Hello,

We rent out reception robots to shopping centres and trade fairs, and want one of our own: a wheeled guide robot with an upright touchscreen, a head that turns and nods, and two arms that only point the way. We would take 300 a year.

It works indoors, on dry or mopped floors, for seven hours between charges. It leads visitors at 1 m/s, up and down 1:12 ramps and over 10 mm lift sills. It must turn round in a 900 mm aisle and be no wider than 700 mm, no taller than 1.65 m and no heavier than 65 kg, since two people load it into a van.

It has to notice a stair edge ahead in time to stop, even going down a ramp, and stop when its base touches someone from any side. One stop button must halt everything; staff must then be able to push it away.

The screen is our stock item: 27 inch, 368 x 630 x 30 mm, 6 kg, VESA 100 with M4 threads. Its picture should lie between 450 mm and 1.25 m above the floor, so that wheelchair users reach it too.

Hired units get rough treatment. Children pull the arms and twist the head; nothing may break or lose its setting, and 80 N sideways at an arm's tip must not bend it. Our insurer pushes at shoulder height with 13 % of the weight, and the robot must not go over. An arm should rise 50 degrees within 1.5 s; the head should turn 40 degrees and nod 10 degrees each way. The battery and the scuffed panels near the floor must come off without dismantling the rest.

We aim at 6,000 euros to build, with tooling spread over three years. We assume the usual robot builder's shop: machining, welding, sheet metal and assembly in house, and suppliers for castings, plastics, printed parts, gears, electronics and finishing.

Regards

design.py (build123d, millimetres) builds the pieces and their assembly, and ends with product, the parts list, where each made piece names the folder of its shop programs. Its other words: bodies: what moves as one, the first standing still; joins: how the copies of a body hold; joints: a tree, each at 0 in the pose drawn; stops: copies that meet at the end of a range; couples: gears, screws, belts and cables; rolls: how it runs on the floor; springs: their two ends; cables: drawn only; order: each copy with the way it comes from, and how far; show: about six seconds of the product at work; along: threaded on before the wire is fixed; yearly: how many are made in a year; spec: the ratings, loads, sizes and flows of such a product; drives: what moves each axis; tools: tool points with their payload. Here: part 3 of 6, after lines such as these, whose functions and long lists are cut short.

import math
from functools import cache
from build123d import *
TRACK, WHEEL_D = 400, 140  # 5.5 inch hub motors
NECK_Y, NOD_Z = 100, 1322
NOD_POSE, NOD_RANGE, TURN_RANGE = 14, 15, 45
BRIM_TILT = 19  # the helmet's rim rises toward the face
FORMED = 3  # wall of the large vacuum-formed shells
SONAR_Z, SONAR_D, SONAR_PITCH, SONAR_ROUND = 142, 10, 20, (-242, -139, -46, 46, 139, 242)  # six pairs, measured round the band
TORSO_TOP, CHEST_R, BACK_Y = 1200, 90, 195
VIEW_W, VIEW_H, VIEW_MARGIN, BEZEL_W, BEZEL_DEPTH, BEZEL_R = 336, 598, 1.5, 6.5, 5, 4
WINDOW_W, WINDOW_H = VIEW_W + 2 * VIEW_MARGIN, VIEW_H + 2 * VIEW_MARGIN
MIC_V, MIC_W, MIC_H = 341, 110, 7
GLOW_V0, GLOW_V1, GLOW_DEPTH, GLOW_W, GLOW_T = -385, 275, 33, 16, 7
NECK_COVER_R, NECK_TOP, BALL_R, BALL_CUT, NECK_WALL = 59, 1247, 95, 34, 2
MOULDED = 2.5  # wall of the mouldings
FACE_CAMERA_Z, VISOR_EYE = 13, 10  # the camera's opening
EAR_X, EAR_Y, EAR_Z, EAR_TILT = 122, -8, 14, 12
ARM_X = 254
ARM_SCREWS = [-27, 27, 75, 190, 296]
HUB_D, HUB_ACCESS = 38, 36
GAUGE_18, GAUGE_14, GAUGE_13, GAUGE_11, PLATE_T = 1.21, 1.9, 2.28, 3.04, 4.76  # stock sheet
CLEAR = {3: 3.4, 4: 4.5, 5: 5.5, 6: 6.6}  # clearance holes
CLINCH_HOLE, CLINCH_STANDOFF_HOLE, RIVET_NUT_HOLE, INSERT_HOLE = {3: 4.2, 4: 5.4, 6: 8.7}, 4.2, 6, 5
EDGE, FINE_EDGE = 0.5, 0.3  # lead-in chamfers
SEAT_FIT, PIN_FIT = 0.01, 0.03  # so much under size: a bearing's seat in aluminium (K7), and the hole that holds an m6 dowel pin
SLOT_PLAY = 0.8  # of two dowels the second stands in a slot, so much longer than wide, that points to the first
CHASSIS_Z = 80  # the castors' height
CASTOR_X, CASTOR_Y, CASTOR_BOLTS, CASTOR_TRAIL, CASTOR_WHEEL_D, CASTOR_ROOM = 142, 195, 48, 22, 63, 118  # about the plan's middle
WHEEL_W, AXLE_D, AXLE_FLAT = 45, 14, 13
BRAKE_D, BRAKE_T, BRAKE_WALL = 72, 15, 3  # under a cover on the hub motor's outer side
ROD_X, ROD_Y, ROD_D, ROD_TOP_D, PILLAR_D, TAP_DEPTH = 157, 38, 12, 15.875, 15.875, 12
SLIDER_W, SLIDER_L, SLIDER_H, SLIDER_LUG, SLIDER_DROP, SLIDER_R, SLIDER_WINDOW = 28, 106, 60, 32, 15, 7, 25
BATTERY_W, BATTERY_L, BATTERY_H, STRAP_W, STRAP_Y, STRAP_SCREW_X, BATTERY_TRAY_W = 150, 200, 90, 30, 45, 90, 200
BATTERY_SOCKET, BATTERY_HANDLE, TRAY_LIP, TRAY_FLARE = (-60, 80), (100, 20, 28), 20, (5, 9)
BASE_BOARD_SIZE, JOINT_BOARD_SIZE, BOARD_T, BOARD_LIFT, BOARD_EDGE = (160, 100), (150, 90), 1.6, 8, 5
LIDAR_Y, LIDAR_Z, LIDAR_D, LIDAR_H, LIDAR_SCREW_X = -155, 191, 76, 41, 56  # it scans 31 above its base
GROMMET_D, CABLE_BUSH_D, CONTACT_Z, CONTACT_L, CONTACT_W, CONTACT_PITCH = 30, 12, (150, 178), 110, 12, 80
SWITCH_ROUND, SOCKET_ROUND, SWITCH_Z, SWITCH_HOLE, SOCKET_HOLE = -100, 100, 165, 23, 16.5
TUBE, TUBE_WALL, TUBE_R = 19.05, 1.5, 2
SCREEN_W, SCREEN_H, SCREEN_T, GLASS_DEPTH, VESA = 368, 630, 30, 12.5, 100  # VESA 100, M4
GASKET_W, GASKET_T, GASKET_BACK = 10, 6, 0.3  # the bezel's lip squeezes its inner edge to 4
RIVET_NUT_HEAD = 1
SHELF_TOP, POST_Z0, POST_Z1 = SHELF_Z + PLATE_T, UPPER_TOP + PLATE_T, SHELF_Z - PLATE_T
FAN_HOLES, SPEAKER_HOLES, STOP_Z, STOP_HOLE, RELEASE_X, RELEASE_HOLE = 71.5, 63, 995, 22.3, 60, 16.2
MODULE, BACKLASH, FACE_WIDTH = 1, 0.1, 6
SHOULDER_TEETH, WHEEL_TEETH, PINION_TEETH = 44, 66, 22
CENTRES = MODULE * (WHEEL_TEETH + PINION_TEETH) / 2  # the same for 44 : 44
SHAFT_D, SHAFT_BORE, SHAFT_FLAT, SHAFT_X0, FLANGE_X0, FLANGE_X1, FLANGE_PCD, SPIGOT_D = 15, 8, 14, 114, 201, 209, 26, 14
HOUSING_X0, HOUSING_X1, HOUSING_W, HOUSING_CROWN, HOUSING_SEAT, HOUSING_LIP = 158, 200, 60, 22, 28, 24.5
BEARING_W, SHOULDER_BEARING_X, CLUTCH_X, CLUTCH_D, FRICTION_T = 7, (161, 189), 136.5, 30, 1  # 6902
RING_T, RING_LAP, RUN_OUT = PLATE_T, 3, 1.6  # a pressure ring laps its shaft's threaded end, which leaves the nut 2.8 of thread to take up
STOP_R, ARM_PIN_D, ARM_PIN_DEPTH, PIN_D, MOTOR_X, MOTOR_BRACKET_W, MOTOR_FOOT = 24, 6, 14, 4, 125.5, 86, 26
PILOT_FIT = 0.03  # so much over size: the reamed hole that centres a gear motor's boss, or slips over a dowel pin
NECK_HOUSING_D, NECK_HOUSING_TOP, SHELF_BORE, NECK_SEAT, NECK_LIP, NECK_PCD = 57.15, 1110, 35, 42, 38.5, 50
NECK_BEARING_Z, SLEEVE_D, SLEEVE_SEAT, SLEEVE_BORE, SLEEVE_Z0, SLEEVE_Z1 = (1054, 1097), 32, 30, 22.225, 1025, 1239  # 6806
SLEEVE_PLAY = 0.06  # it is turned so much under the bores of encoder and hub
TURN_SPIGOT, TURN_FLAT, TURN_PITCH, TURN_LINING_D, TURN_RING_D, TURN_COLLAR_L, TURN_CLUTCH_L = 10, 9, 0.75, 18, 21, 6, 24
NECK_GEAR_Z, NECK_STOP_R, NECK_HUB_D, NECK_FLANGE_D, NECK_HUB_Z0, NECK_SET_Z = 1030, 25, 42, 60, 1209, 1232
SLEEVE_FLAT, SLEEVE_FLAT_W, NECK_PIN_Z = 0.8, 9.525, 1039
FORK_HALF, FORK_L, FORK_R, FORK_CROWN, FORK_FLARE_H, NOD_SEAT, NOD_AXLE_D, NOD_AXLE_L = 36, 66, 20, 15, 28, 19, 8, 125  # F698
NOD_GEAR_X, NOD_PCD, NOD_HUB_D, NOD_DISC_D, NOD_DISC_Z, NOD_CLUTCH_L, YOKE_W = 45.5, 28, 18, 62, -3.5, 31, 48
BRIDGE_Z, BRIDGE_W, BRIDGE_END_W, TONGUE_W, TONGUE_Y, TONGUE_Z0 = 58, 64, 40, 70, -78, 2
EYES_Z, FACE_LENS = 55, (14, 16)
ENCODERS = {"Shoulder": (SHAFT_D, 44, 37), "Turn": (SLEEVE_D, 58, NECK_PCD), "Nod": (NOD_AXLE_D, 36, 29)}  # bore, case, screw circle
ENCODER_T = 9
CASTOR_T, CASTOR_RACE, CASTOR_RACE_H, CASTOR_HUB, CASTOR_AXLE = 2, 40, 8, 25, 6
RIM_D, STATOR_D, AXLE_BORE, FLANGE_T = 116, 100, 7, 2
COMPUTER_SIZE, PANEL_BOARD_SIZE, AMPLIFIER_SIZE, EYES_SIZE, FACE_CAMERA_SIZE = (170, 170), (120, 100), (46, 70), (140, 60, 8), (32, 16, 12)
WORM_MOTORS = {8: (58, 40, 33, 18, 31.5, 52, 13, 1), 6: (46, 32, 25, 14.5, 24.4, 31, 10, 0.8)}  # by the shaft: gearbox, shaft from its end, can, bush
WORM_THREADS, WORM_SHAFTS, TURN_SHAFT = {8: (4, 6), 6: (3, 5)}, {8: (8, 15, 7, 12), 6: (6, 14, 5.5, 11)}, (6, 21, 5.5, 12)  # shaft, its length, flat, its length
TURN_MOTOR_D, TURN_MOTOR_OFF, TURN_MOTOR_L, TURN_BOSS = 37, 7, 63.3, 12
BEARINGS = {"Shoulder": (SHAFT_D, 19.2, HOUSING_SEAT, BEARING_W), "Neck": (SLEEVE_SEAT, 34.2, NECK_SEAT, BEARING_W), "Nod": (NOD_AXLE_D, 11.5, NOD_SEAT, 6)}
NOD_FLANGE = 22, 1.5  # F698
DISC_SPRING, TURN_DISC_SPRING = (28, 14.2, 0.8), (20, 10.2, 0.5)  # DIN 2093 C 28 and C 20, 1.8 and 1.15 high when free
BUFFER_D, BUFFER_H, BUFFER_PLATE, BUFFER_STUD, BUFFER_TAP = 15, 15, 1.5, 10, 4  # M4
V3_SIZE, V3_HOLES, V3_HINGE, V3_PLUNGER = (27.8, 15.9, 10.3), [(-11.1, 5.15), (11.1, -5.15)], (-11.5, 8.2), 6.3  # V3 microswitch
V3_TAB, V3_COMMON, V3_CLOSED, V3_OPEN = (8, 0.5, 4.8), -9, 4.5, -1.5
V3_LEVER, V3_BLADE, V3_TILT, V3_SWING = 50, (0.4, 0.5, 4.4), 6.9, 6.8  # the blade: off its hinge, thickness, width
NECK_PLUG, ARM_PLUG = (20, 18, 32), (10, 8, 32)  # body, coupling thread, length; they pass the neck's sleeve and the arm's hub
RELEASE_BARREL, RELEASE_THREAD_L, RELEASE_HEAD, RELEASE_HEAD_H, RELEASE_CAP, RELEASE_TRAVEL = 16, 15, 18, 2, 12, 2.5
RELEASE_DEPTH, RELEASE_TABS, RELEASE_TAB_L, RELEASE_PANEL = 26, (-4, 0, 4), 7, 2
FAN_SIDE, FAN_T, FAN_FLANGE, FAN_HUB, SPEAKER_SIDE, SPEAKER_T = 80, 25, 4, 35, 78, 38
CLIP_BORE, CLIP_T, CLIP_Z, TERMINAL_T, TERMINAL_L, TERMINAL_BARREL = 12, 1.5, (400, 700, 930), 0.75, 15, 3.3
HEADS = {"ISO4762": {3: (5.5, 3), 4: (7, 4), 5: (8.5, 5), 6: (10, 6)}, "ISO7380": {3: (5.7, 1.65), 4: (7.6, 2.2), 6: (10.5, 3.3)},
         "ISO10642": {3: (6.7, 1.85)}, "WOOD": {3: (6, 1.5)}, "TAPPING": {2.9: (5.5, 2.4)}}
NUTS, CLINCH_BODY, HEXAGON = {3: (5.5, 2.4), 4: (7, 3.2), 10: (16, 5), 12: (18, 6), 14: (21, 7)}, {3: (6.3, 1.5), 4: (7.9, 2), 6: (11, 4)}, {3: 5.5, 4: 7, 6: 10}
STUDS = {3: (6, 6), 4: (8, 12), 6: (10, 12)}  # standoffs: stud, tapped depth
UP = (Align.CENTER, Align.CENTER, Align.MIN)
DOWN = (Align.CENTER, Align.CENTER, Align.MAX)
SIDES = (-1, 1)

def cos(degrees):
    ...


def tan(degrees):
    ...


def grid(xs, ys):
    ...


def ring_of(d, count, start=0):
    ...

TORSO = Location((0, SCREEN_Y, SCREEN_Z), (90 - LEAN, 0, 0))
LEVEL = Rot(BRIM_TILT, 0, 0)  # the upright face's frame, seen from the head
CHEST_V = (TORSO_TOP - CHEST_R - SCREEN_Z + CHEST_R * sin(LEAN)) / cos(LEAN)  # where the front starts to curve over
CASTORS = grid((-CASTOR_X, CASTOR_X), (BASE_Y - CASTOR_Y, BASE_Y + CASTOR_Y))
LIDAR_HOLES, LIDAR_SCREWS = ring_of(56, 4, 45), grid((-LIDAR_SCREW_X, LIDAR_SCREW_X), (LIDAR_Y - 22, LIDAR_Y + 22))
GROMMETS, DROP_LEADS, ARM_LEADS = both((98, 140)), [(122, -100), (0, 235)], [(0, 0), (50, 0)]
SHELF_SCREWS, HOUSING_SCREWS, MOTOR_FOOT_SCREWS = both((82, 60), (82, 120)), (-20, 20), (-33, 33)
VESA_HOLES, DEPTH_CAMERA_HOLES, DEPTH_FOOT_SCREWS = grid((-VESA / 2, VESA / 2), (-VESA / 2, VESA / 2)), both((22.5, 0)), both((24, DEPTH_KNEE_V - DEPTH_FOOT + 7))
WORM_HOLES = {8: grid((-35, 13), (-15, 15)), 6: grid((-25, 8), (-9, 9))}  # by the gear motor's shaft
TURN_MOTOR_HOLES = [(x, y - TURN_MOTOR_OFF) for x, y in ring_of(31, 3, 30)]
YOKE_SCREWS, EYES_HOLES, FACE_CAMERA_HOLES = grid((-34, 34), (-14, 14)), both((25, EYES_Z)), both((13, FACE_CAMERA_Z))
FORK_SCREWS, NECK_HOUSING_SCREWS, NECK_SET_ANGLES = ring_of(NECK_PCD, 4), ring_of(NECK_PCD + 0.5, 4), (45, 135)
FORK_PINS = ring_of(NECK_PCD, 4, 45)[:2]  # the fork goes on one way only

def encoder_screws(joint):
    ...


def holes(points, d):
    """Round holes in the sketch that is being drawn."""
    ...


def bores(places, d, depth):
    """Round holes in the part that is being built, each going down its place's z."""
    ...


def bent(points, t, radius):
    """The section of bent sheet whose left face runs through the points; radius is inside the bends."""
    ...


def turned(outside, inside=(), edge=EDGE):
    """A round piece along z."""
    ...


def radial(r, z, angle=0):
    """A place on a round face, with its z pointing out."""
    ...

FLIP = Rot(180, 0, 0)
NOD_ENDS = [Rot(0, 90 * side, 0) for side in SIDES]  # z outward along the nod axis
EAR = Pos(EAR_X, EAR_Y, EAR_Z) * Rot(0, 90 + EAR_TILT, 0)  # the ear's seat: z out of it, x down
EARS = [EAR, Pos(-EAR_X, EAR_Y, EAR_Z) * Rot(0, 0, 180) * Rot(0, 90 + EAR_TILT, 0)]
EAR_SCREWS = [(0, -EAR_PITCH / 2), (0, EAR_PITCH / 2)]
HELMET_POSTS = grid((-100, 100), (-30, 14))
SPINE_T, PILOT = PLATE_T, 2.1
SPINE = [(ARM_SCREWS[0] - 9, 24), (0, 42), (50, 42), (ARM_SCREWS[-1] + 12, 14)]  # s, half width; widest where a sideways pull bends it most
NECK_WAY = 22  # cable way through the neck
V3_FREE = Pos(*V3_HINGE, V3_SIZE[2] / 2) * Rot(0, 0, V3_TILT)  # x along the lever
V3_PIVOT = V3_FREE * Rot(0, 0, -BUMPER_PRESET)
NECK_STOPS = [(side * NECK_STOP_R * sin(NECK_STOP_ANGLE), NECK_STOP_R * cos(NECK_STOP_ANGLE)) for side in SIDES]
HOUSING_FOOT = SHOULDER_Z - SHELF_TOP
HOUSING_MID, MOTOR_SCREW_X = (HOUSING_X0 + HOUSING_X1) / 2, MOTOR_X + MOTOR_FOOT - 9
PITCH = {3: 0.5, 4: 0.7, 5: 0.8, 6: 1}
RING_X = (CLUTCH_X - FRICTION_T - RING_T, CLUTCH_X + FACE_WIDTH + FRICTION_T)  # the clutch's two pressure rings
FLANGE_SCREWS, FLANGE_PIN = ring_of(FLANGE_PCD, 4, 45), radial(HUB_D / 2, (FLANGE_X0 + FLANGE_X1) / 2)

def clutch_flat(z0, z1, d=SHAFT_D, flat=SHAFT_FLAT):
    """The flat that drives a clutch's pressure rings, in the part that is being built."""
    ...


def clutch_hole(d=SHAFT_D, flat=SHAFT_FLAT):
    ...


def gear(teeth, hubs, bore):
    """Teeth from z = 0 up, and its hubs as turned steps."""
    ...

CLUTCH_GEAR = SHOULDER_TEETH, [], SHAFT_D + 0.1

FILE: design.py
SHOULDER_PINION, SHOULDER_PINION_SET = (SHOULDER_TEETH, [(18, -7, 0)], 8), (4, 9, -3.5, (0,))
HEAD_PINION, HEAD_PINION_SET = (PINION_TEETH, [(14, -6, 0)], 6), (3, 7, -3, (0,))
NECK_GEAR = WHEEL_TEETH, [(40, FACE_WIDTH, 14), (33, 14, NECK_BEARING_Z[0] - NECK_GEAR_Z)], SLEEVE_SEAT + 0.04
NECK_GEAR_SET = 4, 20, 10, (45, 135)
NOD_GEAR = WHEEL_TEETH, [], SHAFT_D + 0.1
TURN_PINION = PINION_TEETH, [], TURN_SPIGOT + 0.1

# The turn's pinion slips between two linings on a hub, which is drawn from the pinion's upper face downward.
TURN_RING_Z, TURN_HUB_Z0 = FACE_WIDTH + FRICTION_T, -FRICTION_T - TURN_COLLAR_L
TURN_FLAT_Z, TURN_THREAD_Z = TURN_RING_Z - 0.5, TURN_RING_Z + RING_T - RING_LAP
TURN_CLUTCH_HUB = [(TURN_LINING_D, TURN_HUB_Z0, -FRICTION_T), (TURN_SPIGOT, -FRICTION_T, TURN_CLUTCH_L)], [(TURN_SHAFT[0], TURN_HUB_Z0, TURN_CLUTCH_L)]  # M10 x 0.75 on its end
TURN_CLUTCH_SET = 3, TURN_LINING_D / 2, TURN_HUB_Z0 + TURN_COLLAR_L / 2, (0,)

# The head hangs on its axle by two hubs, drawn from the nod gear's inner face outward: one carries the stop pins, the other the gear's slip clutch.
# Each bears on its bearing, the second through shims, which are chosen to take up the widths of the bent fork and yoke.
CHEEK_Z = FACE_WIDTH + FRICTION_T  # the yoke's cheeks begin here
NOD_RING_Z, NOD_FLAT_Z = CHEEK_Z + GAUGE_13, CHEEK_Z - 0.5
NOD_THREAD_Z = NOD_RING_Z + RING_T - RING_LAP
NOD_SPIGOT, NOD_BORE = (11, FORK_HALF + GAUGE_11 + 1.6 - NOD_GEAR_X, NOD_DISC_Z), NOD_AXLE_D + 0.02
NOD_HUB = [NOD_SPIGOT, (NOD_DISC_D, NOD_DISC_Z, CHEEK_Z), (NOD_HUB_D, CHEEK_Z, 17)], [(NOD_BORE, NOD_SPIGOT[1], 17)]
NOD_CLUTCH_HUB = ([(CLUTCH_D, NOD_DISC_Z, -FRICTION_T), (SHAFT_D, -FRICTION_T, NOD_THREAD_Z), (14, NOD_THREAD_Z, NOD_CLUTCH_L)],
                  [(NOD_BORE, NOD_DISC_Z, NOD_CLUTCH_L)])  # M14 x 1 on its end
NOD_SET, NOD_SCREWS = (4, NOD_HUB_D / 2, 13, (0,)), ring_of(NOD_PCD, 3, 60)
FORK_FLARE = math.degrees(math.atan2(FORK_L / 2 - FORK_R, FORK_FLARE_H))
NOD_STOP_R = (FORK_R * cos(FORK_FLARE) + PIN_D / 2) / cos(FORK_FLARE + NOD_RANGE + 1)  # the pins land on the fork's flared edges
NOD_STOPS = ring_of(2 * NOD_STOP_R, 2, 90 - BRIM_TILT)


def set_places(screws):
    d, r, z, angles = screws
    return [radial(r, z, angle) for angle in angles]


def make_clutch_gear():
    return gear(*CLUTCH_GEAR)


def pinion(sizes, screws):
    with BuildPart() as wheel:
        add(gear(*sizes))
        bores(set_places(screws), screws[0], screws[1])
    return wheel.part


def make_shoulder_pinion():
    return pinion(SHOULDER_PINION, SHOULDER_PINION_SET)


def make_head_pinion():
    return pinion(HEAD_PINION, HEAD_PINION_SET)


def make_turn_pinion():
    return gear(*TURN_PINION)


def make_turn_clutch_hub():
    with BuildPart() as hub:
        add(turned(*TURN_CLUTCH_HUB, edge=FINE_EDGE))
        bores(set_places(TURN_CLUTCH_SET), TURN_CLUTCH_SET[0], TURN_CLUTCH_SET[1])
        clutch_flat(TURN_FLAT_Z, TURN_CLUTCH_L, TURN_SPIGOT, TURN_FLAT)
    return hub.part


def make_neck_gear():
    with BuildPart() as wheel:
        add(pinion(NECK_GEAR, NECK_GEAR_SET))
        bores([Pos(0, NECK_STOP_R, FACE_WIDTH)], PIN_D - PIN_FIT, FACE_WIDTH)
    return wheel.part


def make_nod_gear():
    return gear(*NOD_GEAR)


def make_nod_hub():
    with BuildPart() as hub:
        add(turned(*NOD_HUB, edge=FINE_EDGE))
        bores(set_places(NOD_SET), NOD_SET[0], NOD_SET[1])
        for points, d in ((NOD_SCREWS, 3), (NOD_STOPS, PIN_D - PIN_FIT)):
            bores([Pos(x, y, CHEEK_Z) for x, y in points], d, CHEEK_Z - NOD_DISC_Z)
    return hub.part


def make_nod_clutch_hub():
    with BuildPart() as hub:
        add(turned(*NOD_CLUTCH_HUB, edge=FINE_EDGE))
        clutch_flat(NOD_FLAT_Z, NOD_CLUTCH_L)
    return hub.part


MOTOR_PILOTS = {shaft: sizes[6] + PILOT_FIT for shaft, sizes in WORM_MOTORS.items()}  # reamed after bending: they set the gears' centres
SHOULDER_PILOT = Pos(CENTRES, 0, MOTOR_X) * FLIP


def make_motor_bracket():
    """About the shoulder's axis, like the housing. The holes take the motor either way round."""
    with BuildPart() as bracket:
        with BuildSketch(Plane.XZ):
            add(bent([(CENTRES - 22, MOTOR_X + GAUGE_11), (HOUSING_FOOT - GAUGE_11, MOTOR_X + GAUGE_11), (HOUSING_FOOT - GAUGE_11, MOTOR_X + MOTOR_FOOT)], GAUGE_11, GAUGE_11))
        extrude(amount=MOTOR_BRACKET_W / 2, both=True)
        bores([SHOULDER_PILOT], MOTOR_PILOTS[8], GAUGE_11)
        bores([Pos(CENTRES + across, side * along, MOTOR_X) * FLIP for along, across in WORM_HOLES[8] for side in SIDES], CLEAR[4], GAUGE_11)
        bores([Pos(HOUSING_FOOT, y, MOTOR_SCREW_X) * Rot(0, 90, 0) for y in MOTOR_FOOT_SCREWS], CLEAR[4], GAUGE_11)
    return bracket.part


ARM_HUB = [(HUB_D, FLANGE_X1 - ARM_X, 0)], [(SPIGOT_D, FLANGE_X1 - ARM_X, 0)]


def make_arm_hub():
    with BuildPart() as hub:
        add(turned(*ARM_HUB))
        bores([Pos(*at) for at in FLANGE_SCREWS], CLEAR[4], ARM_X - FLANGE_X1)
    return hub.part


def make_arm_spine():
    with BuildPart() as spine:
        with BuildSketch() as outline:
            Polygon(*[(s, -half) for s, half in SPINE], *SPINE[::-1], align=None)
            fillet(outline.vertices(), 10)
            holes(ARM_LEADS, CABLE_BUSH_D)  # leads of the two lights
            holes(FLANGE_SCREWS, CLEAR[4])
            holes([(s, 0) for s in ARM_SCREWS], 3.2)
        extrude(amount=SPINE_T)
    return spine.part


NECK_GROOVE = 44.5, 1.85  # DIN 472
NECK_HOUSING = [(NECK_HOUSING_D, SHELF_TOP, NECK_HOUSING_TOP)], [(NECK_LIP, SHELF_TOP, NECK_BEARING_Z[0]), (NECK_SEAT - SEAT_FIT, NECK_BEARING_Z[0], NECK_HOUSING_TOP)]
NECK_PIN_HOLE, NECK_PIN_SLOT, NECK_PIN_DEPTH = PIN_D + 0.02, PIN_D + 0.1, 9.5  # the stop pins locate the housing, and it backs them


def pin_slot(at, width):
    with BuildSketch() as slot:
        with Locations(at):
            SlotOverall(width + SLOT_PLAY, width)
    return slot.sketch


def neck_housing_taps():
    return [(Pos(x, y, SHELF_TOP) * FLIP, 3, 9) for x, y in NECK_HOUSING_SCREWS] + [(Pos(x, y, NECK_HOUSING_TOP), 3, 9) for x, y in ring_of(NECK_PCD, 2)]


def make_neck_housing():
    with BuildPart() as housing:
        add(turned(*NECK_HOUSING))
        bores([Pos(0, 0, NECK_BEARING_Z[1] + BEARING_W + NECK_GROOVE[1])], *NECK_GROOVE)
        bores([Pos(*NECK_STOPS[0], SHELF_TOP) * FLIP], NECK_PIN_HOLE, NECK_PIN_DEPTH)
        with BuildSketch(Plane.XY.offset(SHELF_TOP)):
            add(pin_slot(NECK_STOPS[1], NECK_PIN_SLOT))
        extrude(amount=NECK_PIN_DEPTH, mode=Mode.SUBTRACT)
        for place, d, thread in neck_housing_taps():
            bores([place], d, thread)
            bores([place], d - PITCH[d], thread + 3)
    return housing.part


SLEEVE = [(SLEEVE_SEAT, SLEEVE_Z0, NECK_BEARING_Z[1] + BEARING_W), (SLEEVE_D - SLEEVE_PLAY, NECK_BEARING_Z[1] + BEARING_W, SLEEVE_Z1)], [(SLEEVE_BORE, SLEEVE_Z0, SLEEVE_Z1)]
SLEEVE_GROOVE = 28.6, 1.6  # DIN 471
SLEEVE_FLATS = (SLEEVE_SEAT / 2 - SLEEVE_FLAT, NECK_GEAR_Z + NECK_GEAR_SET[2]), (SLEEVE_D / 2 - SLEEVE_FLAT, NECK_SET_Z)  # r and z, under the set screws


def make_neck_sleeve():
    with BuildPart() as sleeve:
        add(turned(*SLEEVE))
        with BuildSketch(Plane.XY.offset(NECK_GEAR_Z)):
            Circle(SLEEVE_D)
            Circle(SLEEVE_GROOVE[0] / 2, mode=Mode.SUBTRACT)
        extrude(amount=-SLEEVE_GROOVE[1], mode=Mode.SUBTRACT)
        with Locations(*[radial(r, z, angle) for r, z in SLEEVE_FLATS for angle in (0, 90)]):
            Box(SLEEVE_FLAT_W, SLEEVE_D, SLEEVE_FLAT + 1, align=UP, mode=Mode.SUBTRACT)
    return sleeve.part


NECK_HUB_TOP = NECK_TOP - NECK_WALL
NECK_HUB = [(NECK_HUB_D, NECK_HUB_Z0, SLEEVE_Z1), (NECK_FLANGE_D, SLEEVE_Z1, NECK_HUB_TOP)], [(SLEEVE_D, NECK_HUB_Z0, SLEEVE_Z1), (NECK_WAY, SLEEVE_Z1, NECK_HUB_TOP)]
NECK_HUB_SET = 5, NECK_HUB_D / 2, NECK_SET_Z, NECK_SET_ANGLES


def make_neck_hub():
    with BuildPart() as hub:
        add(turned(*NECK_HUB))
        bores([Pos(x, y, NECK_HUB_TOP) for x, y in FORK_SCREWS], CLEAR[4], NECK_HUB_TOP - SLEEVE_Z1)
        bores([Pos(x, y, NECK_HUB_TOP) for x, y in FORK_PINS], PIN_D - PIN_FIT, NECK_HUB_TOP - SLEEVE_Z1)
        bores(set_places(NECK_HUB_SET), NECK_HUB_SET[0], NECK_HUB_SET[1])
    return hub.part


FORK_Z, FORK_SLOT = NECK_TOP + NECK_WALL - NOD_Z, PIN_D + 0.2
NOD_MOTOR = Pos(FORK_HALF, 0, -CENTRES) * Rot(0, 90, 0) * Rot(0, 0, -90)  # its can points to the back


def make_neck_fork():
    """About the nod axis."""
    with BuildPart() as fork:
        with BuildSketch(Plane.XZ):
            add(bent([(-FORK_HALF, FORK_CROWN), (-FORK_HALF, FORK_Z + GAUGE_11), (FORK_HALF, FORK_Z + GAUGE_11), (FORK_HALF, FORK_CROWN)], GAUGE_11, GAUGE_11))
        extrude(amount=40, both=True)
        with BuildSketch(Plane.YZ) as cheek:
            half = [(FORK_L / 2, FORK_Z), (FORK_L / 2, -FORK_FLARE_H), (FORK_R, 0), (FORK_R, FORK_CROWN)]
            Polygon(*half, *[(-y, z) for y, z in half[::-1]], align=None)
            fillet(cheek.vertices().group_by(Axis.Y)[-1], 12)
        extrude(amount=50, both=True, mode=Mode.INTERSECT)
        bores([end * Pos(0, 0, FORK_HALF + GAUGE_11) for end in NOD_ENDS], NOD_SEAT - SEAT_FIT, GAUGE_11)
        bores([NOD_MOTOR * Pos(0, 0, GAUGE_11)], MOTOR_PILOTS[6], GAUGE_11)
        bores([NOD_MOTOR * Pos(x, y, GAUGE_11) for x, y in WORM_HOLES[6]], CLEAR[3], GAUGE_11)
        bores([NOD_ENDS[0] * Pos(x, y, FORK_HALF + GAUGE_11) for x, y in encoder_screws("Nod")], CLEAR[3], GAUGE_11)
        bores([Pos(x, y, FORK_Z + GAUGE_11) for x, y in FORK_SCREWS], CLINCH_HOLE[4], GAUGE_11)
        bores([Pos(*FORK_PINS[0], FORK_Z + GAUGE_11)], PIN_D + PILOT_FIT, GAUGE_11)
        with BuildSketch(Plane.XY.offset(FORK_Z)):
            add(pin_slot(FORK_PINS[1], FORK_SLOT))
        extrude(amount=GAUGE_11, mode=Mode.SUBTRACT)
        bores([Pos(0, 0, FORK_Z + GAUGE_11)], NECK_WAY, GAUGE_11)
    return fork.part


YOKE_HALF = NOD_GEAR_X + CHEEK_Z


def make_head_yoke():
    with BuildPart() as yoke:
        with BuildSketch(Plane.XZ):
            add(bent([(YOKE_HALF, -YOKE_W / 2), (YOKE_HALF, BRIDGE_Z - GAUGE_13), (-YOKE_HALF, BRIDGE_Z - GAUGE_13), (-YOKE_HALF, -YOKE_W / 2)], GAUGE_13, GAUGE_13))
        extrude(amount=YOKE_W / 2, both=True)
        fillet(yoke.edges().filter_by(Axis.X).group_by(Axis.Z)[0], 18)
        bores([NOD_ENDS[0] * Pos(0, 0, YOKE_HALF + GAUGE_13)], NOD_HUB_D + 0.2, GAUGE_13)
        bores([NOD_ENDS[0] * Pos(x, y, YOKE_HALF + GAUGE_13) for x, y in NOD_SCREWS], CLEAR[3], GAUGE_13)
        with BuildSketch(Plane(NOD_ENDS[1]).offset(YOKE_HALF)):
            add(clutch_hole())
        extrude(amount=GAUGE_13, mode=Mode.SUBTRACT)
        bores([Pos(x, y, BRIDGE_Z) for x, y in YOKE_SCREWS], CLINCH_HOLE[3], GAUGE_13)
    return yoke.part


TONGUE = LEVEL * Pos(0, TONGUE_Y, 0) * Rot(90, 0, 0)  # the upright plate behind the visor: y up, z forward


def make_head_bridge():
    """It spans the head from ear to ear; its tongue carries the eyes and the camera."""
    top = BRIDGE_Z + GAUGE_13
    tip, knee = (EAR * Pos(11, 0, -MOULDED)).position, EAR_X - MOULDED / cos(EAR_TILT) + (top - EAR_Z) * tan(EAR_TILT)
    chin = (TONGUE * Pos(0, TONGUE_Z0, 0)).position
    with BuildPart() as bridge:
        with BuildSketch(Plane.XZ.offset(-EAR_Y)):
            add(bent([(-tip.X, tip.Z), (-knee, top), (knee, top), (tip.X, tip.Z)], GAUGE_13, GAUGE_13))
        extrude(amount=BRIDGE_END_W / 2, both=True)
        with BuildSketch(Plane.XY.offset(BRIDGE_Z)):
            with Locations((0, EAR_Y)):
                RectangleRounded(2 * HELMET_POSTS[1][0] + 20, BRIDGE_W, 5)
        extrude(amount=GAUGE_13)
        with BuildSketch(Plane.YZ):
            add(bent([(chin.Y, chin.Z), (chin.Y - (top - chin.Z) * tan(BRIM_TILT), top), (EAR_Y, top)], GAUGE_13, GAUGE_13))
        extrude(amount=TONGUE_W / 2, both=True)
        bores([Pos(x, y, top) for x, y in HELMET_POSTS], CLEAR[4], GAUGE_13)
        bores([Pos(x, y, top) for x, y in YOKE_SCREWS], CLEAR[3], GAUGE_13)
        bores([TONGUE * Pos(*at) for at in EYES_HOLES + FACE_CAMERA_HOLES], CLEAR[3], GAUGE_13)
        bores([TONGUE * Pos(0, z) for z in (EYES_Z, FACE_CAMERA_Z)], 14, GAUGE_13)  # their plugs
        bores([seat * Pos(x, y, -MOULDED) for seat in EARS for x, y in EAR_SCREWS], CLINCH_HOLE[3], GAUGE_13)
    return bridge.part


# ================================================================ standard parts
def hexagon(across, z0, z1, mode=Mode.ADD):
    """A hexagon bar in the part that is being built."""
    corners = ring_of(across / cos(30), 6)
    add(Solid.extrude(Face(Wire.make_polygon([(x, y, z0) for x, y in corners])), (0, 0, z1 - z0)), mode=mode)


@cache
def make_screw(standard, d, length):
    head, height = HEADS[standard][d] if standard in HEADS else (d, 0)
    sunk = standard in ("ISO10642", "WOOD")
    with BuildPart() as screw:
        Cylinder(d / 2, length, align=DOWN)
        if sunk:
            Cone(d / 2, head / 2, height, align=DOWN)
        elif standard == "ISO4762":
            Cylinder(head / 2, height, align=UP)
        elif height:
            Cylinder(head / 2, height, align=UP)
            fillet(screw.edges().group_by(Axis.Z)[-1], 0.85 * height)
        top = 0 if sunk else height
        hexagon(0.55 * d, top - 0.4 * d, top, Mode.SUBTRACT)
    return screw.part


def make_nut(d):
    with BuildPart() as nut:
        hexagon(NUTS[d][0], 0, NUTS[d][1])
        Hole(d / 2)
    return nut.part


def make_ring(outside, inside, thickness):
    """A washer, bush, insert or clinch standoff, from z = 0 up."""
    with BuildPart() as ring:
        Cylinder(outside / 2, thickness, align=UP)
        Hole(inside / 2)
    return ring.part


def make_pin(d, length):
    return turned([(d, 0, length)], edge=0.4)


def make_clinch_nut(d):
    with BuildPart() as nut:
        Cylinder(CLINCH_BODY[d][0] / 2, CLINCH_BODY[d][1], align=UP)
        Cylinder(CLINCH_HOLE[d] / 2, 0.9, align=DOWN)
        Hole(d / 2)
    return nut.part

def make_insert():
    with BuildPart() as insert:
        Cylinder(INSERT_HOLE / 2, 8, align=DOWN)
        Hole(2)
    return insert.part


def make_rivet_nut():
    with BuildPart() as nut:
        Cylinder(4.5, RIVET_NUT_HEAD, align=UP)
        Cylinder(RIVET_NUT_HOLE / 2, 10, align=DOWN)
        Hole(2)
        bores([Pos(0, 0, RIVET_NUT_HEAD)], 4.7, 6.5)
    return nut.part


def make_standoff(d, length):
    with BuildPart() as standoff:
        hexagon(HEXAGON[d], 0, length)
        Cylinder(d / 2, STUDS[d][0], align=DOWN)
        bores([Pos(0, 0, length)], d, STUDS[d][1])
    return standoff.part


def make_inner_ring(joint):
    bore, shoulder, outside, width = BEARINGS[joint]
    return make_ring(shoulder, bore, width)


def make_outer_ring(joint):
    """With its balls and shields, which lie back from both faces."""
    bore, shoulder, outside, width = BEARINGS[joint]
    with BuildPart() as ring:
        Cylinder(outside / 2, width, align=UP)
        if joint == "Nod":
            with Locations((0, 0, width)):
                Cylinder(NOD_FLANGE[0] / 2, NOD_FLANGE[1], align=DOWN)
        Hole(shoulder / 2 + 0.05)
        bores([FLIP, Pos(0, 0, width)], outside + bore - shoulder, 0.3)
    return ring.part


def make_circlip(groove, thickness, width):
    """Sprung into its groove; the width is negative in a bore."""
    with BuildPart() as clip:
        with BuildSketch():
            Circle(groove / 2 + max(width, 0))
            Circle(groove / 2 + min(width, 0), mode=Mode.SUBTRACT)
            Rectangle(5, groove, align=(Align.CENTER, Align.MAX), mode=Mode.SUBTRACT)
        extrude(amount=thickness)
    return clip.part


def make_disc_spring(height, sizes=DISC_SPRING):
    outside, inside, t = sizes
    with BuildPart() as disc:
        with BuildSketch(Plane.XZ):
            Polygon((outside / 2 - 1, 0), (outside / 2, 0), (outside / 2, t), (inside / 2 + 1, height), (inside / 2, height), (inside / 2, height - t), align=None)
        revolve(axis=Axis.Z)
    return disc.part


def make_cable_bush():
    """Its four barbed fingers snap behind the plate."""
    r, behind = CABLE_BUSH_D / 2, -PLATE_T - 0.2
    with BuildPart() as bush:
        with BuildSketch(Plane.XZ):
            Polygon((r - 1, behind - 2), (r - 0.4, behind - 2), (r + 0.5, behind), (r - 0.1, behind), (r - 0.1, 0), (r + 1.5, 0), (r + 1.5, 1.5), (r - 1, 1.5), align=None)
        revolve(axis=Axis.Z)
        with PolarLocations(0, 2, angular_range=180):
            Box(2 * CABLE_BUSH_D, 1.5, 2 * PLATE_T, align=DOWN, mode=Mode.SUBTRACT)
    return bush.part


def make_cable_clip():
    """Its foot on z = 0; the cables run along y."""
    with BuildPart() as clip:
        with BuildSketch(Plane.XZ):
            Rectangle(TUBE - 2 * TUBE_R, CLIP_T, align=(Align.CENTER, Align.MIN))
            with Locations((0, CLIP_T + CLIP_BORE / 2)):
                Circle(CLIP_BORE / 2 + 1.2)
                Circle(CLIP_BORE / 2, mode=Mode.SUBTRACT)
                Rectangle(2, CLIP_BORE, align=(Align.CENTER, Align.MIN), mode=Mode.SUBTRACT)
        extrude(amount=8, both=True)
    return clip.part


def make_ring_terminal():
    """Its wire leaves along x."""
    with BuildPart() as terminal:
        with BuildSketch():
            Circle(2.85)
            Rectangle(6, 2.8, align=(Align.MIN, Align.CENTER))
            holes([(0, 0)], 3.2)
        extrude(amount=TERMINAL_T)
        with Locations(radial(TERMINAL_L, TERMINAL_BARREL / 2)):
            Cylinder(TERMINAL_BARREL / 2 + 0.5, 10, align=DOWN)
    return terminal.part


def make_gasket():
    """Foam tape, laid round the screen's border."""
    with BuildPart() as gasket:
        with BuildSketch():
            for grow, mode in ((GASKET_BACK + GASKET_W, Mode.ADD), (GASKET_BACK, Mode.SUBTRACT)):
                RectangleRounded(WINDOW_W + 2 * grow, WINDOW_H + 2 * grow, BEZEL_R + grow, mode=mode)
        extrude(amount=GASKET_T)
    return gasket.part


def make_grommet():
    with BuildPart() as grommet:
        Cylinder(GROMMET_D / 2 + 2.4, GAUGE_11 + 4.4)
        fillet(grommet.edges().filter_by(GeomType.CIRCLE), 1.5)
        Cylinder(GROMMET_D, GAUGE_11, mode=Mode.SUBTRACT)
        Cylinder(GROMMET_D / 2, GAUGE_11)
        Hole(GROMMET_D / 2 - 3)
    return grommet.part


# ================================================================ bought units
CASTOR_HINGE = Pos(-CASTOR_TRAIL, 0, CASTOR_WHEEL_D / 2 - CHASSIS_Z) * Rot(90, 0, 0)
CASTOR_CROWN = -CASTOR_T - CASTOR_RACE_H


def make_castor_plate():
    with BuildPart() as plate:
        with BuildSketch():
            RectangleRounded(CASTOR_BOLTS + 12, CASTOR_BOLTS + 12, 5)
            holes(grid(*[(-CASTOR_BOLTS / 2, CASTOR_BOLTS / 2)] * 2), 6.2)
        extrude(amount=-CASTOR_T)
        with Locations((0, 0, -CASTOR_T)):
            Cylinder(CASTOR_RACE / 2 - 2, CASTOR_RACE_H / 2 - 0.1, align=DOWN)  # upper race
            Cylinder(4, CASTOR_RACE_H + CASTOR_T + 0.2, align=DOWN)  # king pin, riveted under the fork
        with Locations((0, 0, CASTOR_CROWN - CASTOR_T - 0.1)):
            Cylinder(5.8, 1.8, align=DOWN)
    return plate.part


def make_castor_fork():
    x, _, z = CASTOR_HINGE.position
    with BuildPart() as fork:
        with BuildSketch(Plane.XZ) as cheek:
            Polygon((-CASTOR_RACE / 2, CASTOR_CROWN), (x - 9, z - 7), (x + 5, z - 7), (CASTOR_RACE / 2, CASTOR_CROWN - CASTOR_RACE_H), (CASTOR_RACE / 2, CASTOR_CROWN), align=None)
            fillet(cheek.vertices().group_by(Axis.Y)[0], 5)
        extrude(amount=CASTOR_HUB / 2 + CASTOR_T, both=True)
        with Locations((0, 0, CASTOR_CROWN - CASTOR_T)):
            Box(100, CASTOR_HUB, CHASSIS_Z, align=DOWN, mode=Mode.SUBTRACT)
        with Locations((0, 0, CASTOR_CROWN)):
            Cylinder(CASTOR_RACE / 2, CASTOR_RACE_H / 2, align=UP)  # lower race
        Hole(4.1)
        with Locations(CASTOR_HINGE):
            Cylinder(CASTOR_AXLE / 2, CASTOR_HUB + 13)
    return fork.part


def make_castor_wheel():
    with BuildPart() as wheel:
        with Locations(CASTOR_HINGE):
            Cylinder(CASTOR_WHEEL_D / 2, 20)
            fillet(wheel.edges().filter_by(GeomType.CIRCLE), 3)
            Cylinder(7.4, CASTOR_HUB - 0.4)
            Cylinder(CASTOR_AXLE / 2 + 0.1, CASTOR_HUB, mode=Mode.SUBTRACT)
    return wheel.part


def make_buffer_stud():
    """The buffer stands on z = 0, with its stud down."""
    with BuildPart() as plate:
        Cylinder(BUFFER_D / 2 - 0.3, BUFFER_PLATE, align=UP)
        Cylinder(2, BUFFER_STUD, align=DOWN)
        chamfer(plate.faces().sort_by(Axis.Z)[0].edges(), EDGE)
    return plate.part


def make_buffer_rubber():
    with BuildPart() as rubber:
        with Locations((0, 0, BUFFER_PLATE)):
            Cylinder(BUFFER_D / 2, BUFFER_H - 2 * BUFFER_PLATE, align=UP)
        bores([lift(BUFFER_H)], 6.3, BUFFER_TAP + 1)
    return rubber.part


def make_buffer_nut():
    with BuildPart() as plate:
        with Locations(lift(BUFFER_H)):
            Cylinder(BUFFER_D / 2 - 0.3, BUFFER_PLATE, align=DOWN)
            Cylinder(3.1, BUFFER_TAP + 1, align=DOWN)
        bores([lift(BUFFER_H)], 4, BUFFER_TAP)
    return plate.part


def make_bump_switch():
    """It lies on its side, with the lever toward +y."""
    (length, height, t), (tab_l, tab_t, tab_w) = V3_SIZE, V3_TAB
    with BuildPart() as body:
        with BuildSketch():
            RectangleRounded(length, height, 1)
            holes(V3_HOLES, 3.1)
        extrude(amount=t)
        with Locations(*[(*V3_HINGE, z) for z in (1.2, t - 1.2)]):
            Box(3, 2, 2.4)  # ears that hold the lever's pin
        with Locations(V3_PIVOT):
            Cylinder(0.8, t - 2, mode=Mode.SUBTRACT)
        bores([Pos(V3_PLUNGER, height / 2, t / 2) * Rot(-90, 0, 0)], 4, 6)
        with Locations((V3_COMMON, -height / 2, t / 2)):
            Box(tab_t, tab_l, tab_w, align=(Align.CENTER, Align.MAX, Align.CENTER))
        with Locations(*[(length / 2, y, t / 2) for y in (V3_CLOSED, V3_OPEN)]):
            Box(tab_l, tab_t, tab_w, align=(Align.MIN, Align.CENTER, Align.CENTER))
    return body.part


def make_bump_lever():
    off, t, width = V3_BLADE
    with BuildPart() as lever:
        with Locations(V3_FREE):
            Cylinder(0.7, V3_SIZE[2] - 2.2)
            with Locations((0, off, 0)):
                Box(V3_LEVER, t, width, align=(Align.MIN, Align.MIN, Align.CENTER))
            with Locations(Pos(V3_PLUNGER - V3_HINGE[0], off + t / 2) * Rot(-90, 0, 0)):
                Cylinder(1.5, 4, align=DOWN)  # the plunger, which goes down with it
    return lever.part


SLIDER_X = ROD_X - SLIDER_W / 2
AXLE_END, WHEEL_X0, WHEEL_X1 = SLIDER_X - 10, (TRACK - WHEEL_W) / 2, (TRACK + WHEEL_W) / 2


def make_hub_stator():
    """The hollow axle, M12 on its end, with the wound core."""
    with BuildPart() as stator:
        add(turned([(12, AXLE_END, SLIDER_X + 0.5), (AXLE_D - 0.05, SLIDER_X + 0.5, SLIDER_X + SLIDER_W), (22, SLIDER_X + SLIDER_W, WHEEL_X0 + 7),
                    (STATOR_D, WHEEL_X0 + 7, WHEEL_X1 - 7), (17, WHEEL_X1 - 7, WHEEL_X1 + BRAKE_T)], edge=0.3))
        with Locations((0, AXLE_D / 2 - AXLE_FLAT, SLIDER_X)):
            Box(AXLE_D, 2, SLIDER_W, align=(Align.CENTER, Align.MAX, Align.MIN), mode=Mode.SUBTRACT)
        bores([Pos(0, 0, AXLE_END) * FLIP], AXLE_BORE, 12)
    return stator.part


def make_hub_rotor():
    with BuildPart() as rotor:
        with Locations((0, 0, TRACK / 2)):
            Cylinder(RIM_D / 2, WHEEL_W)
            Cylinder(STATOR_D / 2 + 0.5, WHEEL_W - 13.6, mode=Mode.SUBTRACT)
        with Locations((0, 0, WHEEL_X1)):  # the brake's cover
            Cylinder(BRAKE_D / 2 + BRAKE_WALL, BRAKE_T + BRAKE_WALL, align=UP)
            Cylinder(BRAKE_D / 2 + 0.5, BRAKE_T + 0.7, align=UP, mode=Mode.SUBTRACT)
        bores([Pos(0, 0, WHEEL_X0) * FLIP], 22.1, 8)
        bores([Pos(0, 0, WHEEL_X0) * FLIP], 17.1, WHEEL_W)
    return rotor.part


def make_tyre():
    with BuildPart() as tyre:
        with Locations((0, 0, TRACK / 2)):
            Cylinder(WHEEL_D / 2, WHEEL_W)
            fillet(tyre.edges().filter_by(GeomType.CIRCLE), 8)
            Cylinder(RIM_D / 2, WHEEL_W, mode=Mode.SUBTRACT)
    return tyre.part


def make_battery():
    with BuildPart() as battery:
        Box(BATTERY_W, BATTERY_L, BATTERY_H, align=UP)
        fillet(battery.edges(), 4)
        with Locations((*BATTERY_SOCKET, BATTERY_H)):
            Box(18, 12, 12)  # keyed socket
        with BuildSketch(Plane.XZ):
            half, top = BATTERY_HANDLE[0] / 2, BATTERY_H + BATTERY_HANDLE[2]
            add(bent([(-half, BATTERY_H - 1), (-half, top), (half, top), (half, BATTERY_H - 1)], 4, 8))
        extrude(amount=BATTERY_HANDLE[1] / 2, both=True)
    return battery.part


def make_flanged_unit(size, screws, d, fins=0):
    """A case on a base with two ears."""
    w, l, h = size
    with BuildPart() as unit:
        Box(w, l, FLANGE_T, align=UP)
        Box(2 * max(x for x, y in screws) - 2.2 * d, l, h, align=UP)
        bores([Pos(x, y, FLANGE_T) for x, y in screws], CLEAR[d], FLANGE_T)
        if fins:
            with Locations((0, 0, h)):
                with GridLocations(8, 0, fins, 1):
                    Box(5, l, 8, align=DOWN, mode=Mode.SUBTRACT)
    return unit.part


def make_tapped_unit(size, screws, lenses=()):
    """A camera or display, with M3 threads 5 deep in its back."""
    with BuildPart() as unit:
        Box(*size, align=UP)
        fillet(unit.edges().filter_by(Axis.Z), 3)
        bores([Pos(x, 0) * FLIP for x, y in screws], 3, 5)
        if lenses:
            bores([Pos(x, 0, size[2]) for x in lenses], 9, 1)
    return unit.part


def make_face_camera():
    with BuildPart() as camera:
        add(make_tapped_unit(FACE_CAMERA_SIZE, FACE_CAMERA_HOLES))
        with Locations((0, 0, FACE_CAMERA_SIZE[2])):  # its lens stands close behind the visor
            Cylinder(FACE_LENS[0] / 2, FACE_LENS[1], align=UP)
        bores([Pos(0, 0, FACE_CAMERA_SIZE[2] + FACE_LENS[1])], 7, 1)
    return camera.part


def make_module(size, screws, sink):
    """A bought board: its heat sink, and a row of sockets along each of two opposite edges."""
    with BuildPart() as module:
        Box(*size, BOARD_T, align=UP)
        bores([Pos(x, y, BOARD_T) for x, y in screws], CLEAR[3], BOARD_T)
        with Locations((0, 0, BOARD_T)):
            Box(sink, sink, sink / 3, align=UP)
            for side in SIDES:
                with Locations((0, side * (size[1] / 2 - 7), 0)):
                    Box(size[0] - 26, 14, 14, align=UP)
        with Locations((0, 0, BOARD_T + 3)):
            with GridLocations(6, 0, int(sink / 6), 1):
                Box(4, sink, sink, align=UP, mode=Mode.SUBTRACT)
    return module.part


def make_lidar():
    with BuildPart() as lidar:
        Cylinder(LIDAR_D / 2, LIDAR_H / 2, align=UP)
        Cylinder(LIDAR_D / 2 - 2, LIDAR_H, align=UP)
        fillet(lidar.edges().group_by(Axis.Z)[-1], 4)
        bores([Pos(x, y) * FLIP for x, y in LIDAR_HOLES], 3, 5)
    return lidar.part


def make_band_sensor(eyes):
    """A sonar's sender and receiver, or the dock's receiver, on a case that lies behind the band."""
    with BuildPart() as sensor:
        with Locations((0, 0, -FORMED - 2)):
            Box(18, SONAR_PITCH * (eyes - 1) + 16, 12, align=DOWN)
        with Locations((0, 0, -0.3)):
            with GridLocations(0, SONAR_PITCH, 1, eyes):
                Cylinder(SONAR_D / 2, FORMED + 2, align=DOWN)
    return sensor.part


def make_switch_body():
    with BuildPart() as body:
        Cylinder(13, 2.2, align=UP)
        Cylinder(SWITCH_HOLE / 2 - 0.1, 17, align=DOWN)
        with BuildSketch(Plane.YZ):  # sprung wings, behind the wall
            for side in SIDES:
                Polygon(*[(side * r, z) for r, z in ((10, -FORMED - 0.1), (10, -14), (11, -14), (SWITCH_HOLE / 2 + 0.5, -FORMED - 0.1))][::side], align=None)
        extrude(amount=2, both=True)
        Sphere(9.8, mode=Mode.SUBTRACT)
        with Locations((0, -3.5, -17), (0, 3.5, -17)):
            Box(6.3, 0.8, 8, align=DOWN)
    return body.part


def make_switch_rocker():
    with BuildPart() as rocker:
        Sphere(9.6)
        split(bisect_by=Plane(Rot(10, 0, 0) * Pos(0, 0, 2.5)), keep=Keep.BOTTOM)
    return rocker.part


def make_socket():
    """GX16: its flange lies behind the wall."""
    with BuildPart() as socket:
        add(turned([(16, -7.5, -2.5), (19, -2.5, 0), (16, 0, 11.5)], edge=0.3))
        bores([Pos(0, 0, 11.5)], 13.2, 10)
        with Locations((-3.8, 0, -1), (3.8, 0, -1)):
            Cylinder(1, 22)
    return socket.part


def make_panel_nut(d, across, height):
    with BuildPart() as nut:
        hexagon(across, 0, height)
        Hole(d / 2)
    return nut.part


def make_stop_body():
    with BuildPart() as body:
        add(turned([(22, -13, 0), (29.5, 0, 11)]))
        bores([Pos(0, 0, 11)], 18.3, 6)
    return body.part


def make_stop_head():
    with BuildPart() as head:
        with Locations((0, 0, 20)):
            Cylinder(20, 19, align=UP)
            fillet(head.edges().group_by(Axis.Z)[-1], 9.5)
            Cylinder(9, 10, align=DOWN)
    return head.part


def make_stop_contacts():
    with BuildPart() as contacts:
        with Locations((0, 0, -13)):
            Box(29.5, 29.5, 6, align=DOWN)
        with Locations((0, 0, -19)):
            Box(20, 38, 28, align=DOWN)
    return contacts.part


def make_release_body():
    with BuildPart() as body:
        Cylinder(RELEASE_HEAD / 2, RELEASE_HEAD_H, align=UP)
        chamfer(body.edges().sort_by(Axis.Z)[-1], 0.8)
        Cylinder(RELEASE_BARREL / 2, RELEASE_THREAD_L, align=DOWN)
        Cylinder(RELEASE_BARREL / 2 - 1, RELEASE_DEPTH, align=DOWN)  # switch block
        with Locations(*[(x, 0, -RELEASE_DEPTH) for x in RELEASE_TABS]):
            Box(0.5, 2.8, RELEASE_TAB_L, align=DOWN)
        with Locations(*[Location((x, 0, 2 - RELEASE_DEPTH - RELEASE_TAB_L), (0, 90, 0)) for x in RELEASE_TABS]):
            Cylinder(0.6, 1, mode=Mode.SUBTRACT)
        bores([Pos(0, 0, RELEASE_HEAD_H)], RELEASE_CAP + 0.2, 2.6 + RELEASE_TRAVEL)
    return body.part


def make_release_cap():
    with BuildPart() as cap:
        with Locations((0, 0, RELEASE_HEAD_H + 0.3)):
            Cylinder(RELEASE_CAP / 2, 2.8, align=DOWN)
        fillet(cap.edges().sort_by(Axis.Z)[-1], 0.25)
    return cap.part


def make_release_nut():
    with BuildPart() as nut:
        with BuildSketch(Plane.XY.offset(-RELEASE_PANEL)):
            RegularPolygon(RELEASE_HEAD / 2, 6, major_radius=False)
            Circle(RELEASE_BARREL / 2 + 0.04, mode=Mode.SUBTRACT)
        extrude(amount=-3)
    return nut.part


def make_loom_plug(sizes):
    """Its coupling nut's mouth on z = 0."""
    body, coupling, length = sizes
    with BuildPart() as plug:
        add(turned([(body, 0, length)], edge=0.3))
        bores([FLIP], coupling, 7)
    return plug.part


def make_arm_socket():
    return turned([(SHAFT_BORE - 0.1, -8, 0), (ARM_PLUG[0], 0, 2), (ARM_PLUG[1], 2, 9)], edge=0.3)


def make_neck_socket():
    """Its holder's foot lies toward -y."""
    body, coupling, length = NECK_PLUG
    with BuildPart() as socket:
        add(turned([(body, -length, 0), (coupling, 0, 7)], edge=0.3))
        with Locations((0, -body / 2 - CLIP_T, -2)):
            Box(TUBE - 2 * TUBE_R, body / 3, length - 4, align=(Align.CENTER, Align.MIN, Align.MAX))
    return socket.part


def make_screen():
    """Its back on z = 0."""
    with BuildPart() as screen:
        Box(SCREEN_W, SCREEN_H, SCREEN_T, align=UP)
        fillet(screen.edges().filter_by(Axis.Z), 4)
        bores([Pos(*at) * FLIP for at in VESA_HOLES], 4, 8)
    return screen.part


MIC_ANGLE = math.degrees(math.asin((MIC_V - CHEST_V) / CHEST_R))


def make_microphone_bar():
    """Its face is curved to the inside of the chest."""
    with BuildPart() as bar:
        with BuildSketch(Plane.YZ):
            with Locations((0, FORMED - CHEST_R)):
                Circle(CHEST_R - FORMED)
            Rectangle(20, 8, align=(Align.CENTER, Align.MAX), mode=Mode.INTERSECT)
        extrude(amount=MIC_W / 2 + 10, both=True)
        with GridLocations(28, 0, 4, 1):
            Cylinder(1.5, 4, mode=Mode.SUBTRACT)
    return bar.part


def make_light_bar():
    with BuildPart() as bar:
        with BuildSketch():
            with Locations((0, (GLOW_V0 + GLOW_V1) / 2)):
                SlotOverall(GLOW_V1 - GLOW_V0, GLOW_W, rotation=90)
        extrude(amount=GLOW_T)
        fillet(bar.edges().group_by(Axis.Z)[-1], GLOW_T - 2)
    return bar.part


def make_slab(w, l, t):
    """An LED strip, a film aerial or a foam pad."""
    with BuildPart() as slab:
        Box(w, l, t, align=UP)
    return slab.part


def make_fan_frame():
    with BuildPart() as frame:
        with BuildSketch(Plane.XY, Plane.XY.offset(FAN_T - FAN_FLANGE)):
            RectangleRounded(FAN_SIDE, FAN_SIDE, 3.5)
            holes(grid(*[(-FAN_HOLES / 2, FAN_HOLES / 2)] * 2), 4.3)
        extrude(amount=FAN_FLANGE)
        Cylinder(FAN_SIDE / 2 - 0.2, FAN_T, align=UP)
        Hole(FAN_SIDE / 2 - 1.8)
        Cylinder(FAN_HUB / 2, 3, align=UP)
        with PolarLocations(0, 2, angular_range=180):
            Box(FAN_SIDE - 2, 4, 3, align=UP)
    return frame.part


def make_fan_rotor():
    with BuildPart() as rotor:
        with Locations((0, 0, 3)):
            Cylinder(FAN_HUB / 2, FAN_T - 3.5, align=UP)
        with Locations(*[Rot(0, 0, 360 * k / 7) * Pos(25, 0, 14) * Rot(45, 0, 0) for k in range(7)]):
            Box(22, 18, 1)
    return rotor.part


def make_speaker():
    """Its gasket on z = 0, its magnet up."""
    with BuildPart() as speaker:
        with BuildSketch():
            RectangleRounded(SPEAKER_SIDE, SPEAKER_SIDE, 8)
            holes(grid(*[(-SPEAKER_HOLES / 2, SPEAKER_HOLES / 2)] * 2), 4)
        extrude(amount=4)
        Cone(37, 27, 24, align=UP)
        Cylinder(25, SPEAKER_T, align=UP)
        Cone(34, 10, 18, align=UP, mode=Mode.SUBTRACT)
    return speaker.part


def make_worm_motor(shaft):
    """Its mounting face on z = 0, its can toward -x."""
    length, width, height, end, can, can_l, bush, bush_h = WORM_MOTORS[shaft]
    with BuildPart() as motor:
        with Locations((end - length / 2, 0, 0)):
            Box(length, width, height, align=DOWN)
        fillet(motor.edges().filter_by(Axis.Z), 3)
        with Locations(Pos(end - length, 0, -height / 2) * Rot(0, -90, 0)):
            Cylinder(can / 2, can_l, align=UP)
            with Locations((0, -can / 3, can_l), (0, can / 3, can_l)):
                Box(2.8, 0.5, 5, align=UP)  # tags
        Cylinder(bush / 2, bush_h, align=UP)
        bores([Pos(0, 0, bush_h)], shaft + 0.1, 10 + bush_h)
        bores([Pos(*at) for at in WORM_HOLES[shaft]], *WORM_THREADS[shaft])
    return motor.part


def make_turn_motor():
    with BuildPart() as motor:
        with Locations((0, -TURN_MOTOR_OFF, 0)):
            Cylinder(TURN_MOTOR_D / 2, 26.5, align=DOWN)
            Cylinder(TURN_MOTOR_D / 2 - 1.25, TURN_MOTOR_L - 6, align=DOWN)
            Cylinder(7, TURN_MOTOR_L, align=DOWN)  # rear bearing, with its tags
        Cylinder(TURN_BOSS / 2, 6, align=UP)
        bores([Pos(0, 0, 6)], TURN_SHAFT[0] + 0.1, 16)
        bores([Pos(*at) for at in TURN_MOTOR_HOLES], 3, 4)
    return motor.part


def make_motor_shaft(d, length, flat, flat_l):
    with BuildPart() as shaft:
        add(turned([(d, -9.9, length)], edge=0.4))
        with Locations((flat - d / 2, 0, length)):
            Box(d, d, flat_l, align=(Align.MIN, Align.CENTER, Align.MAX), mode=Mode.SUBTRACT)
    return shaft.part


ENCODER_ROTORS = {"Shoulder": (HOUSING_X0 - SHOULDER_BEARING_X[0], HOUSING_X0 - RING_X[1] - RING_T), "Turn": (0, ENCODER_T + 7), "Nod": (1.7, ENCODER_T + 7)}
ENCODER_SET = 3, 4, ENCODER_T + 3.6, (0,)
ROTOR_PLAY = 0.02  # the shoulder's rotor has no room for a set screw: it is bonded, so that the clutch's ring cannot drag it round


def make_encoder_case(joint):
    """Its mounting face on z = 0, its socket toward -x."""
    bore, case, circle = ENCODERS[joint]
    with BuildPart() as encoder:
        Cylinder(case / 2, ENCODER_T, align=UP)
        with Locations((-case / 2, 0, 1)):
            Box(8, 10, ENCODER_T - 2, align=UP)
        Hole(bore / 2 + 2.1)
        bores([FLIP], NOD_SEAT + 1, 1.6)
        bores([Pos(x, y, ENCODER_T) for x, y in encoder_screws(joint)], 3 if joint == "Nod" else CLEAR[3], ENCODER_T)
    return encoder.part


def make_encoder_rotor(joint):
    bore, (z0, z1) = ENCODERS[joint][0], ENCODER_ROTORS[joint]
    d, wall, z, angles = ENCODER_SET
    with BuildPart() as rotor:
        add(turned([(bore + 4, z0, z1)], [(bore + ROTOR_PLAY if joint == "Shoulder" else bore, z0, z1)], edge=0.2))
        if joint != "Shoulder":
            add(turned([(bore + 2 * wall, ENCODER_T + 0.2, z1)], [(bore + 2, ENCODER_T + 0.2, z1)], edge=0.2))
            bores([radial(bore / 2 + wall, z)], d, wall + 1)
    return rotor.part


# ================================================================ where each copy stands
ORIGIN = Location()


def over(points, z, frame=ORIGIN):
    return [frame * Pos(x, y, z) for x, y in points]


def under(points, z, frame=ORIGIN):
    return [place * FLIP for place in over(points, z, frame)]


def each(frames, *places):
    return [frame * place for frame in frames for place in places]


def lift(z):
    return Pos(0, 0, z)


def square(pitch):
    return grid(*[(-pitch / 2, pitch / 2)] * 2)


def facing(at, normal, run):
    """A place on a face, with its y along that run."""
    return Plane(at, x_dir=Vector(run).cross(Vector(normal)), z_dir=normal).location


def set_screws(frames, screws, seat, length):
    """Their tips bear at that radius."""
    return each(frames, *[radial(seat + length, screws[2], angle) for angle in screws[3]])


HUBS = [Rot(0, 0, 180 - 90 * side) * Pos(0, 0, WHEEL_D / 2) * Rot(90, 0, 0) for side in SIDES]  # z outward along the axle, y up
CASTOR_SEATS = each(over(CASTORS, CHASSIS_Z), Rot(0, 0, -90))
SCREEN_BACK = TORSO * lift(-GLASS_DEPTH - SCREEN_T)
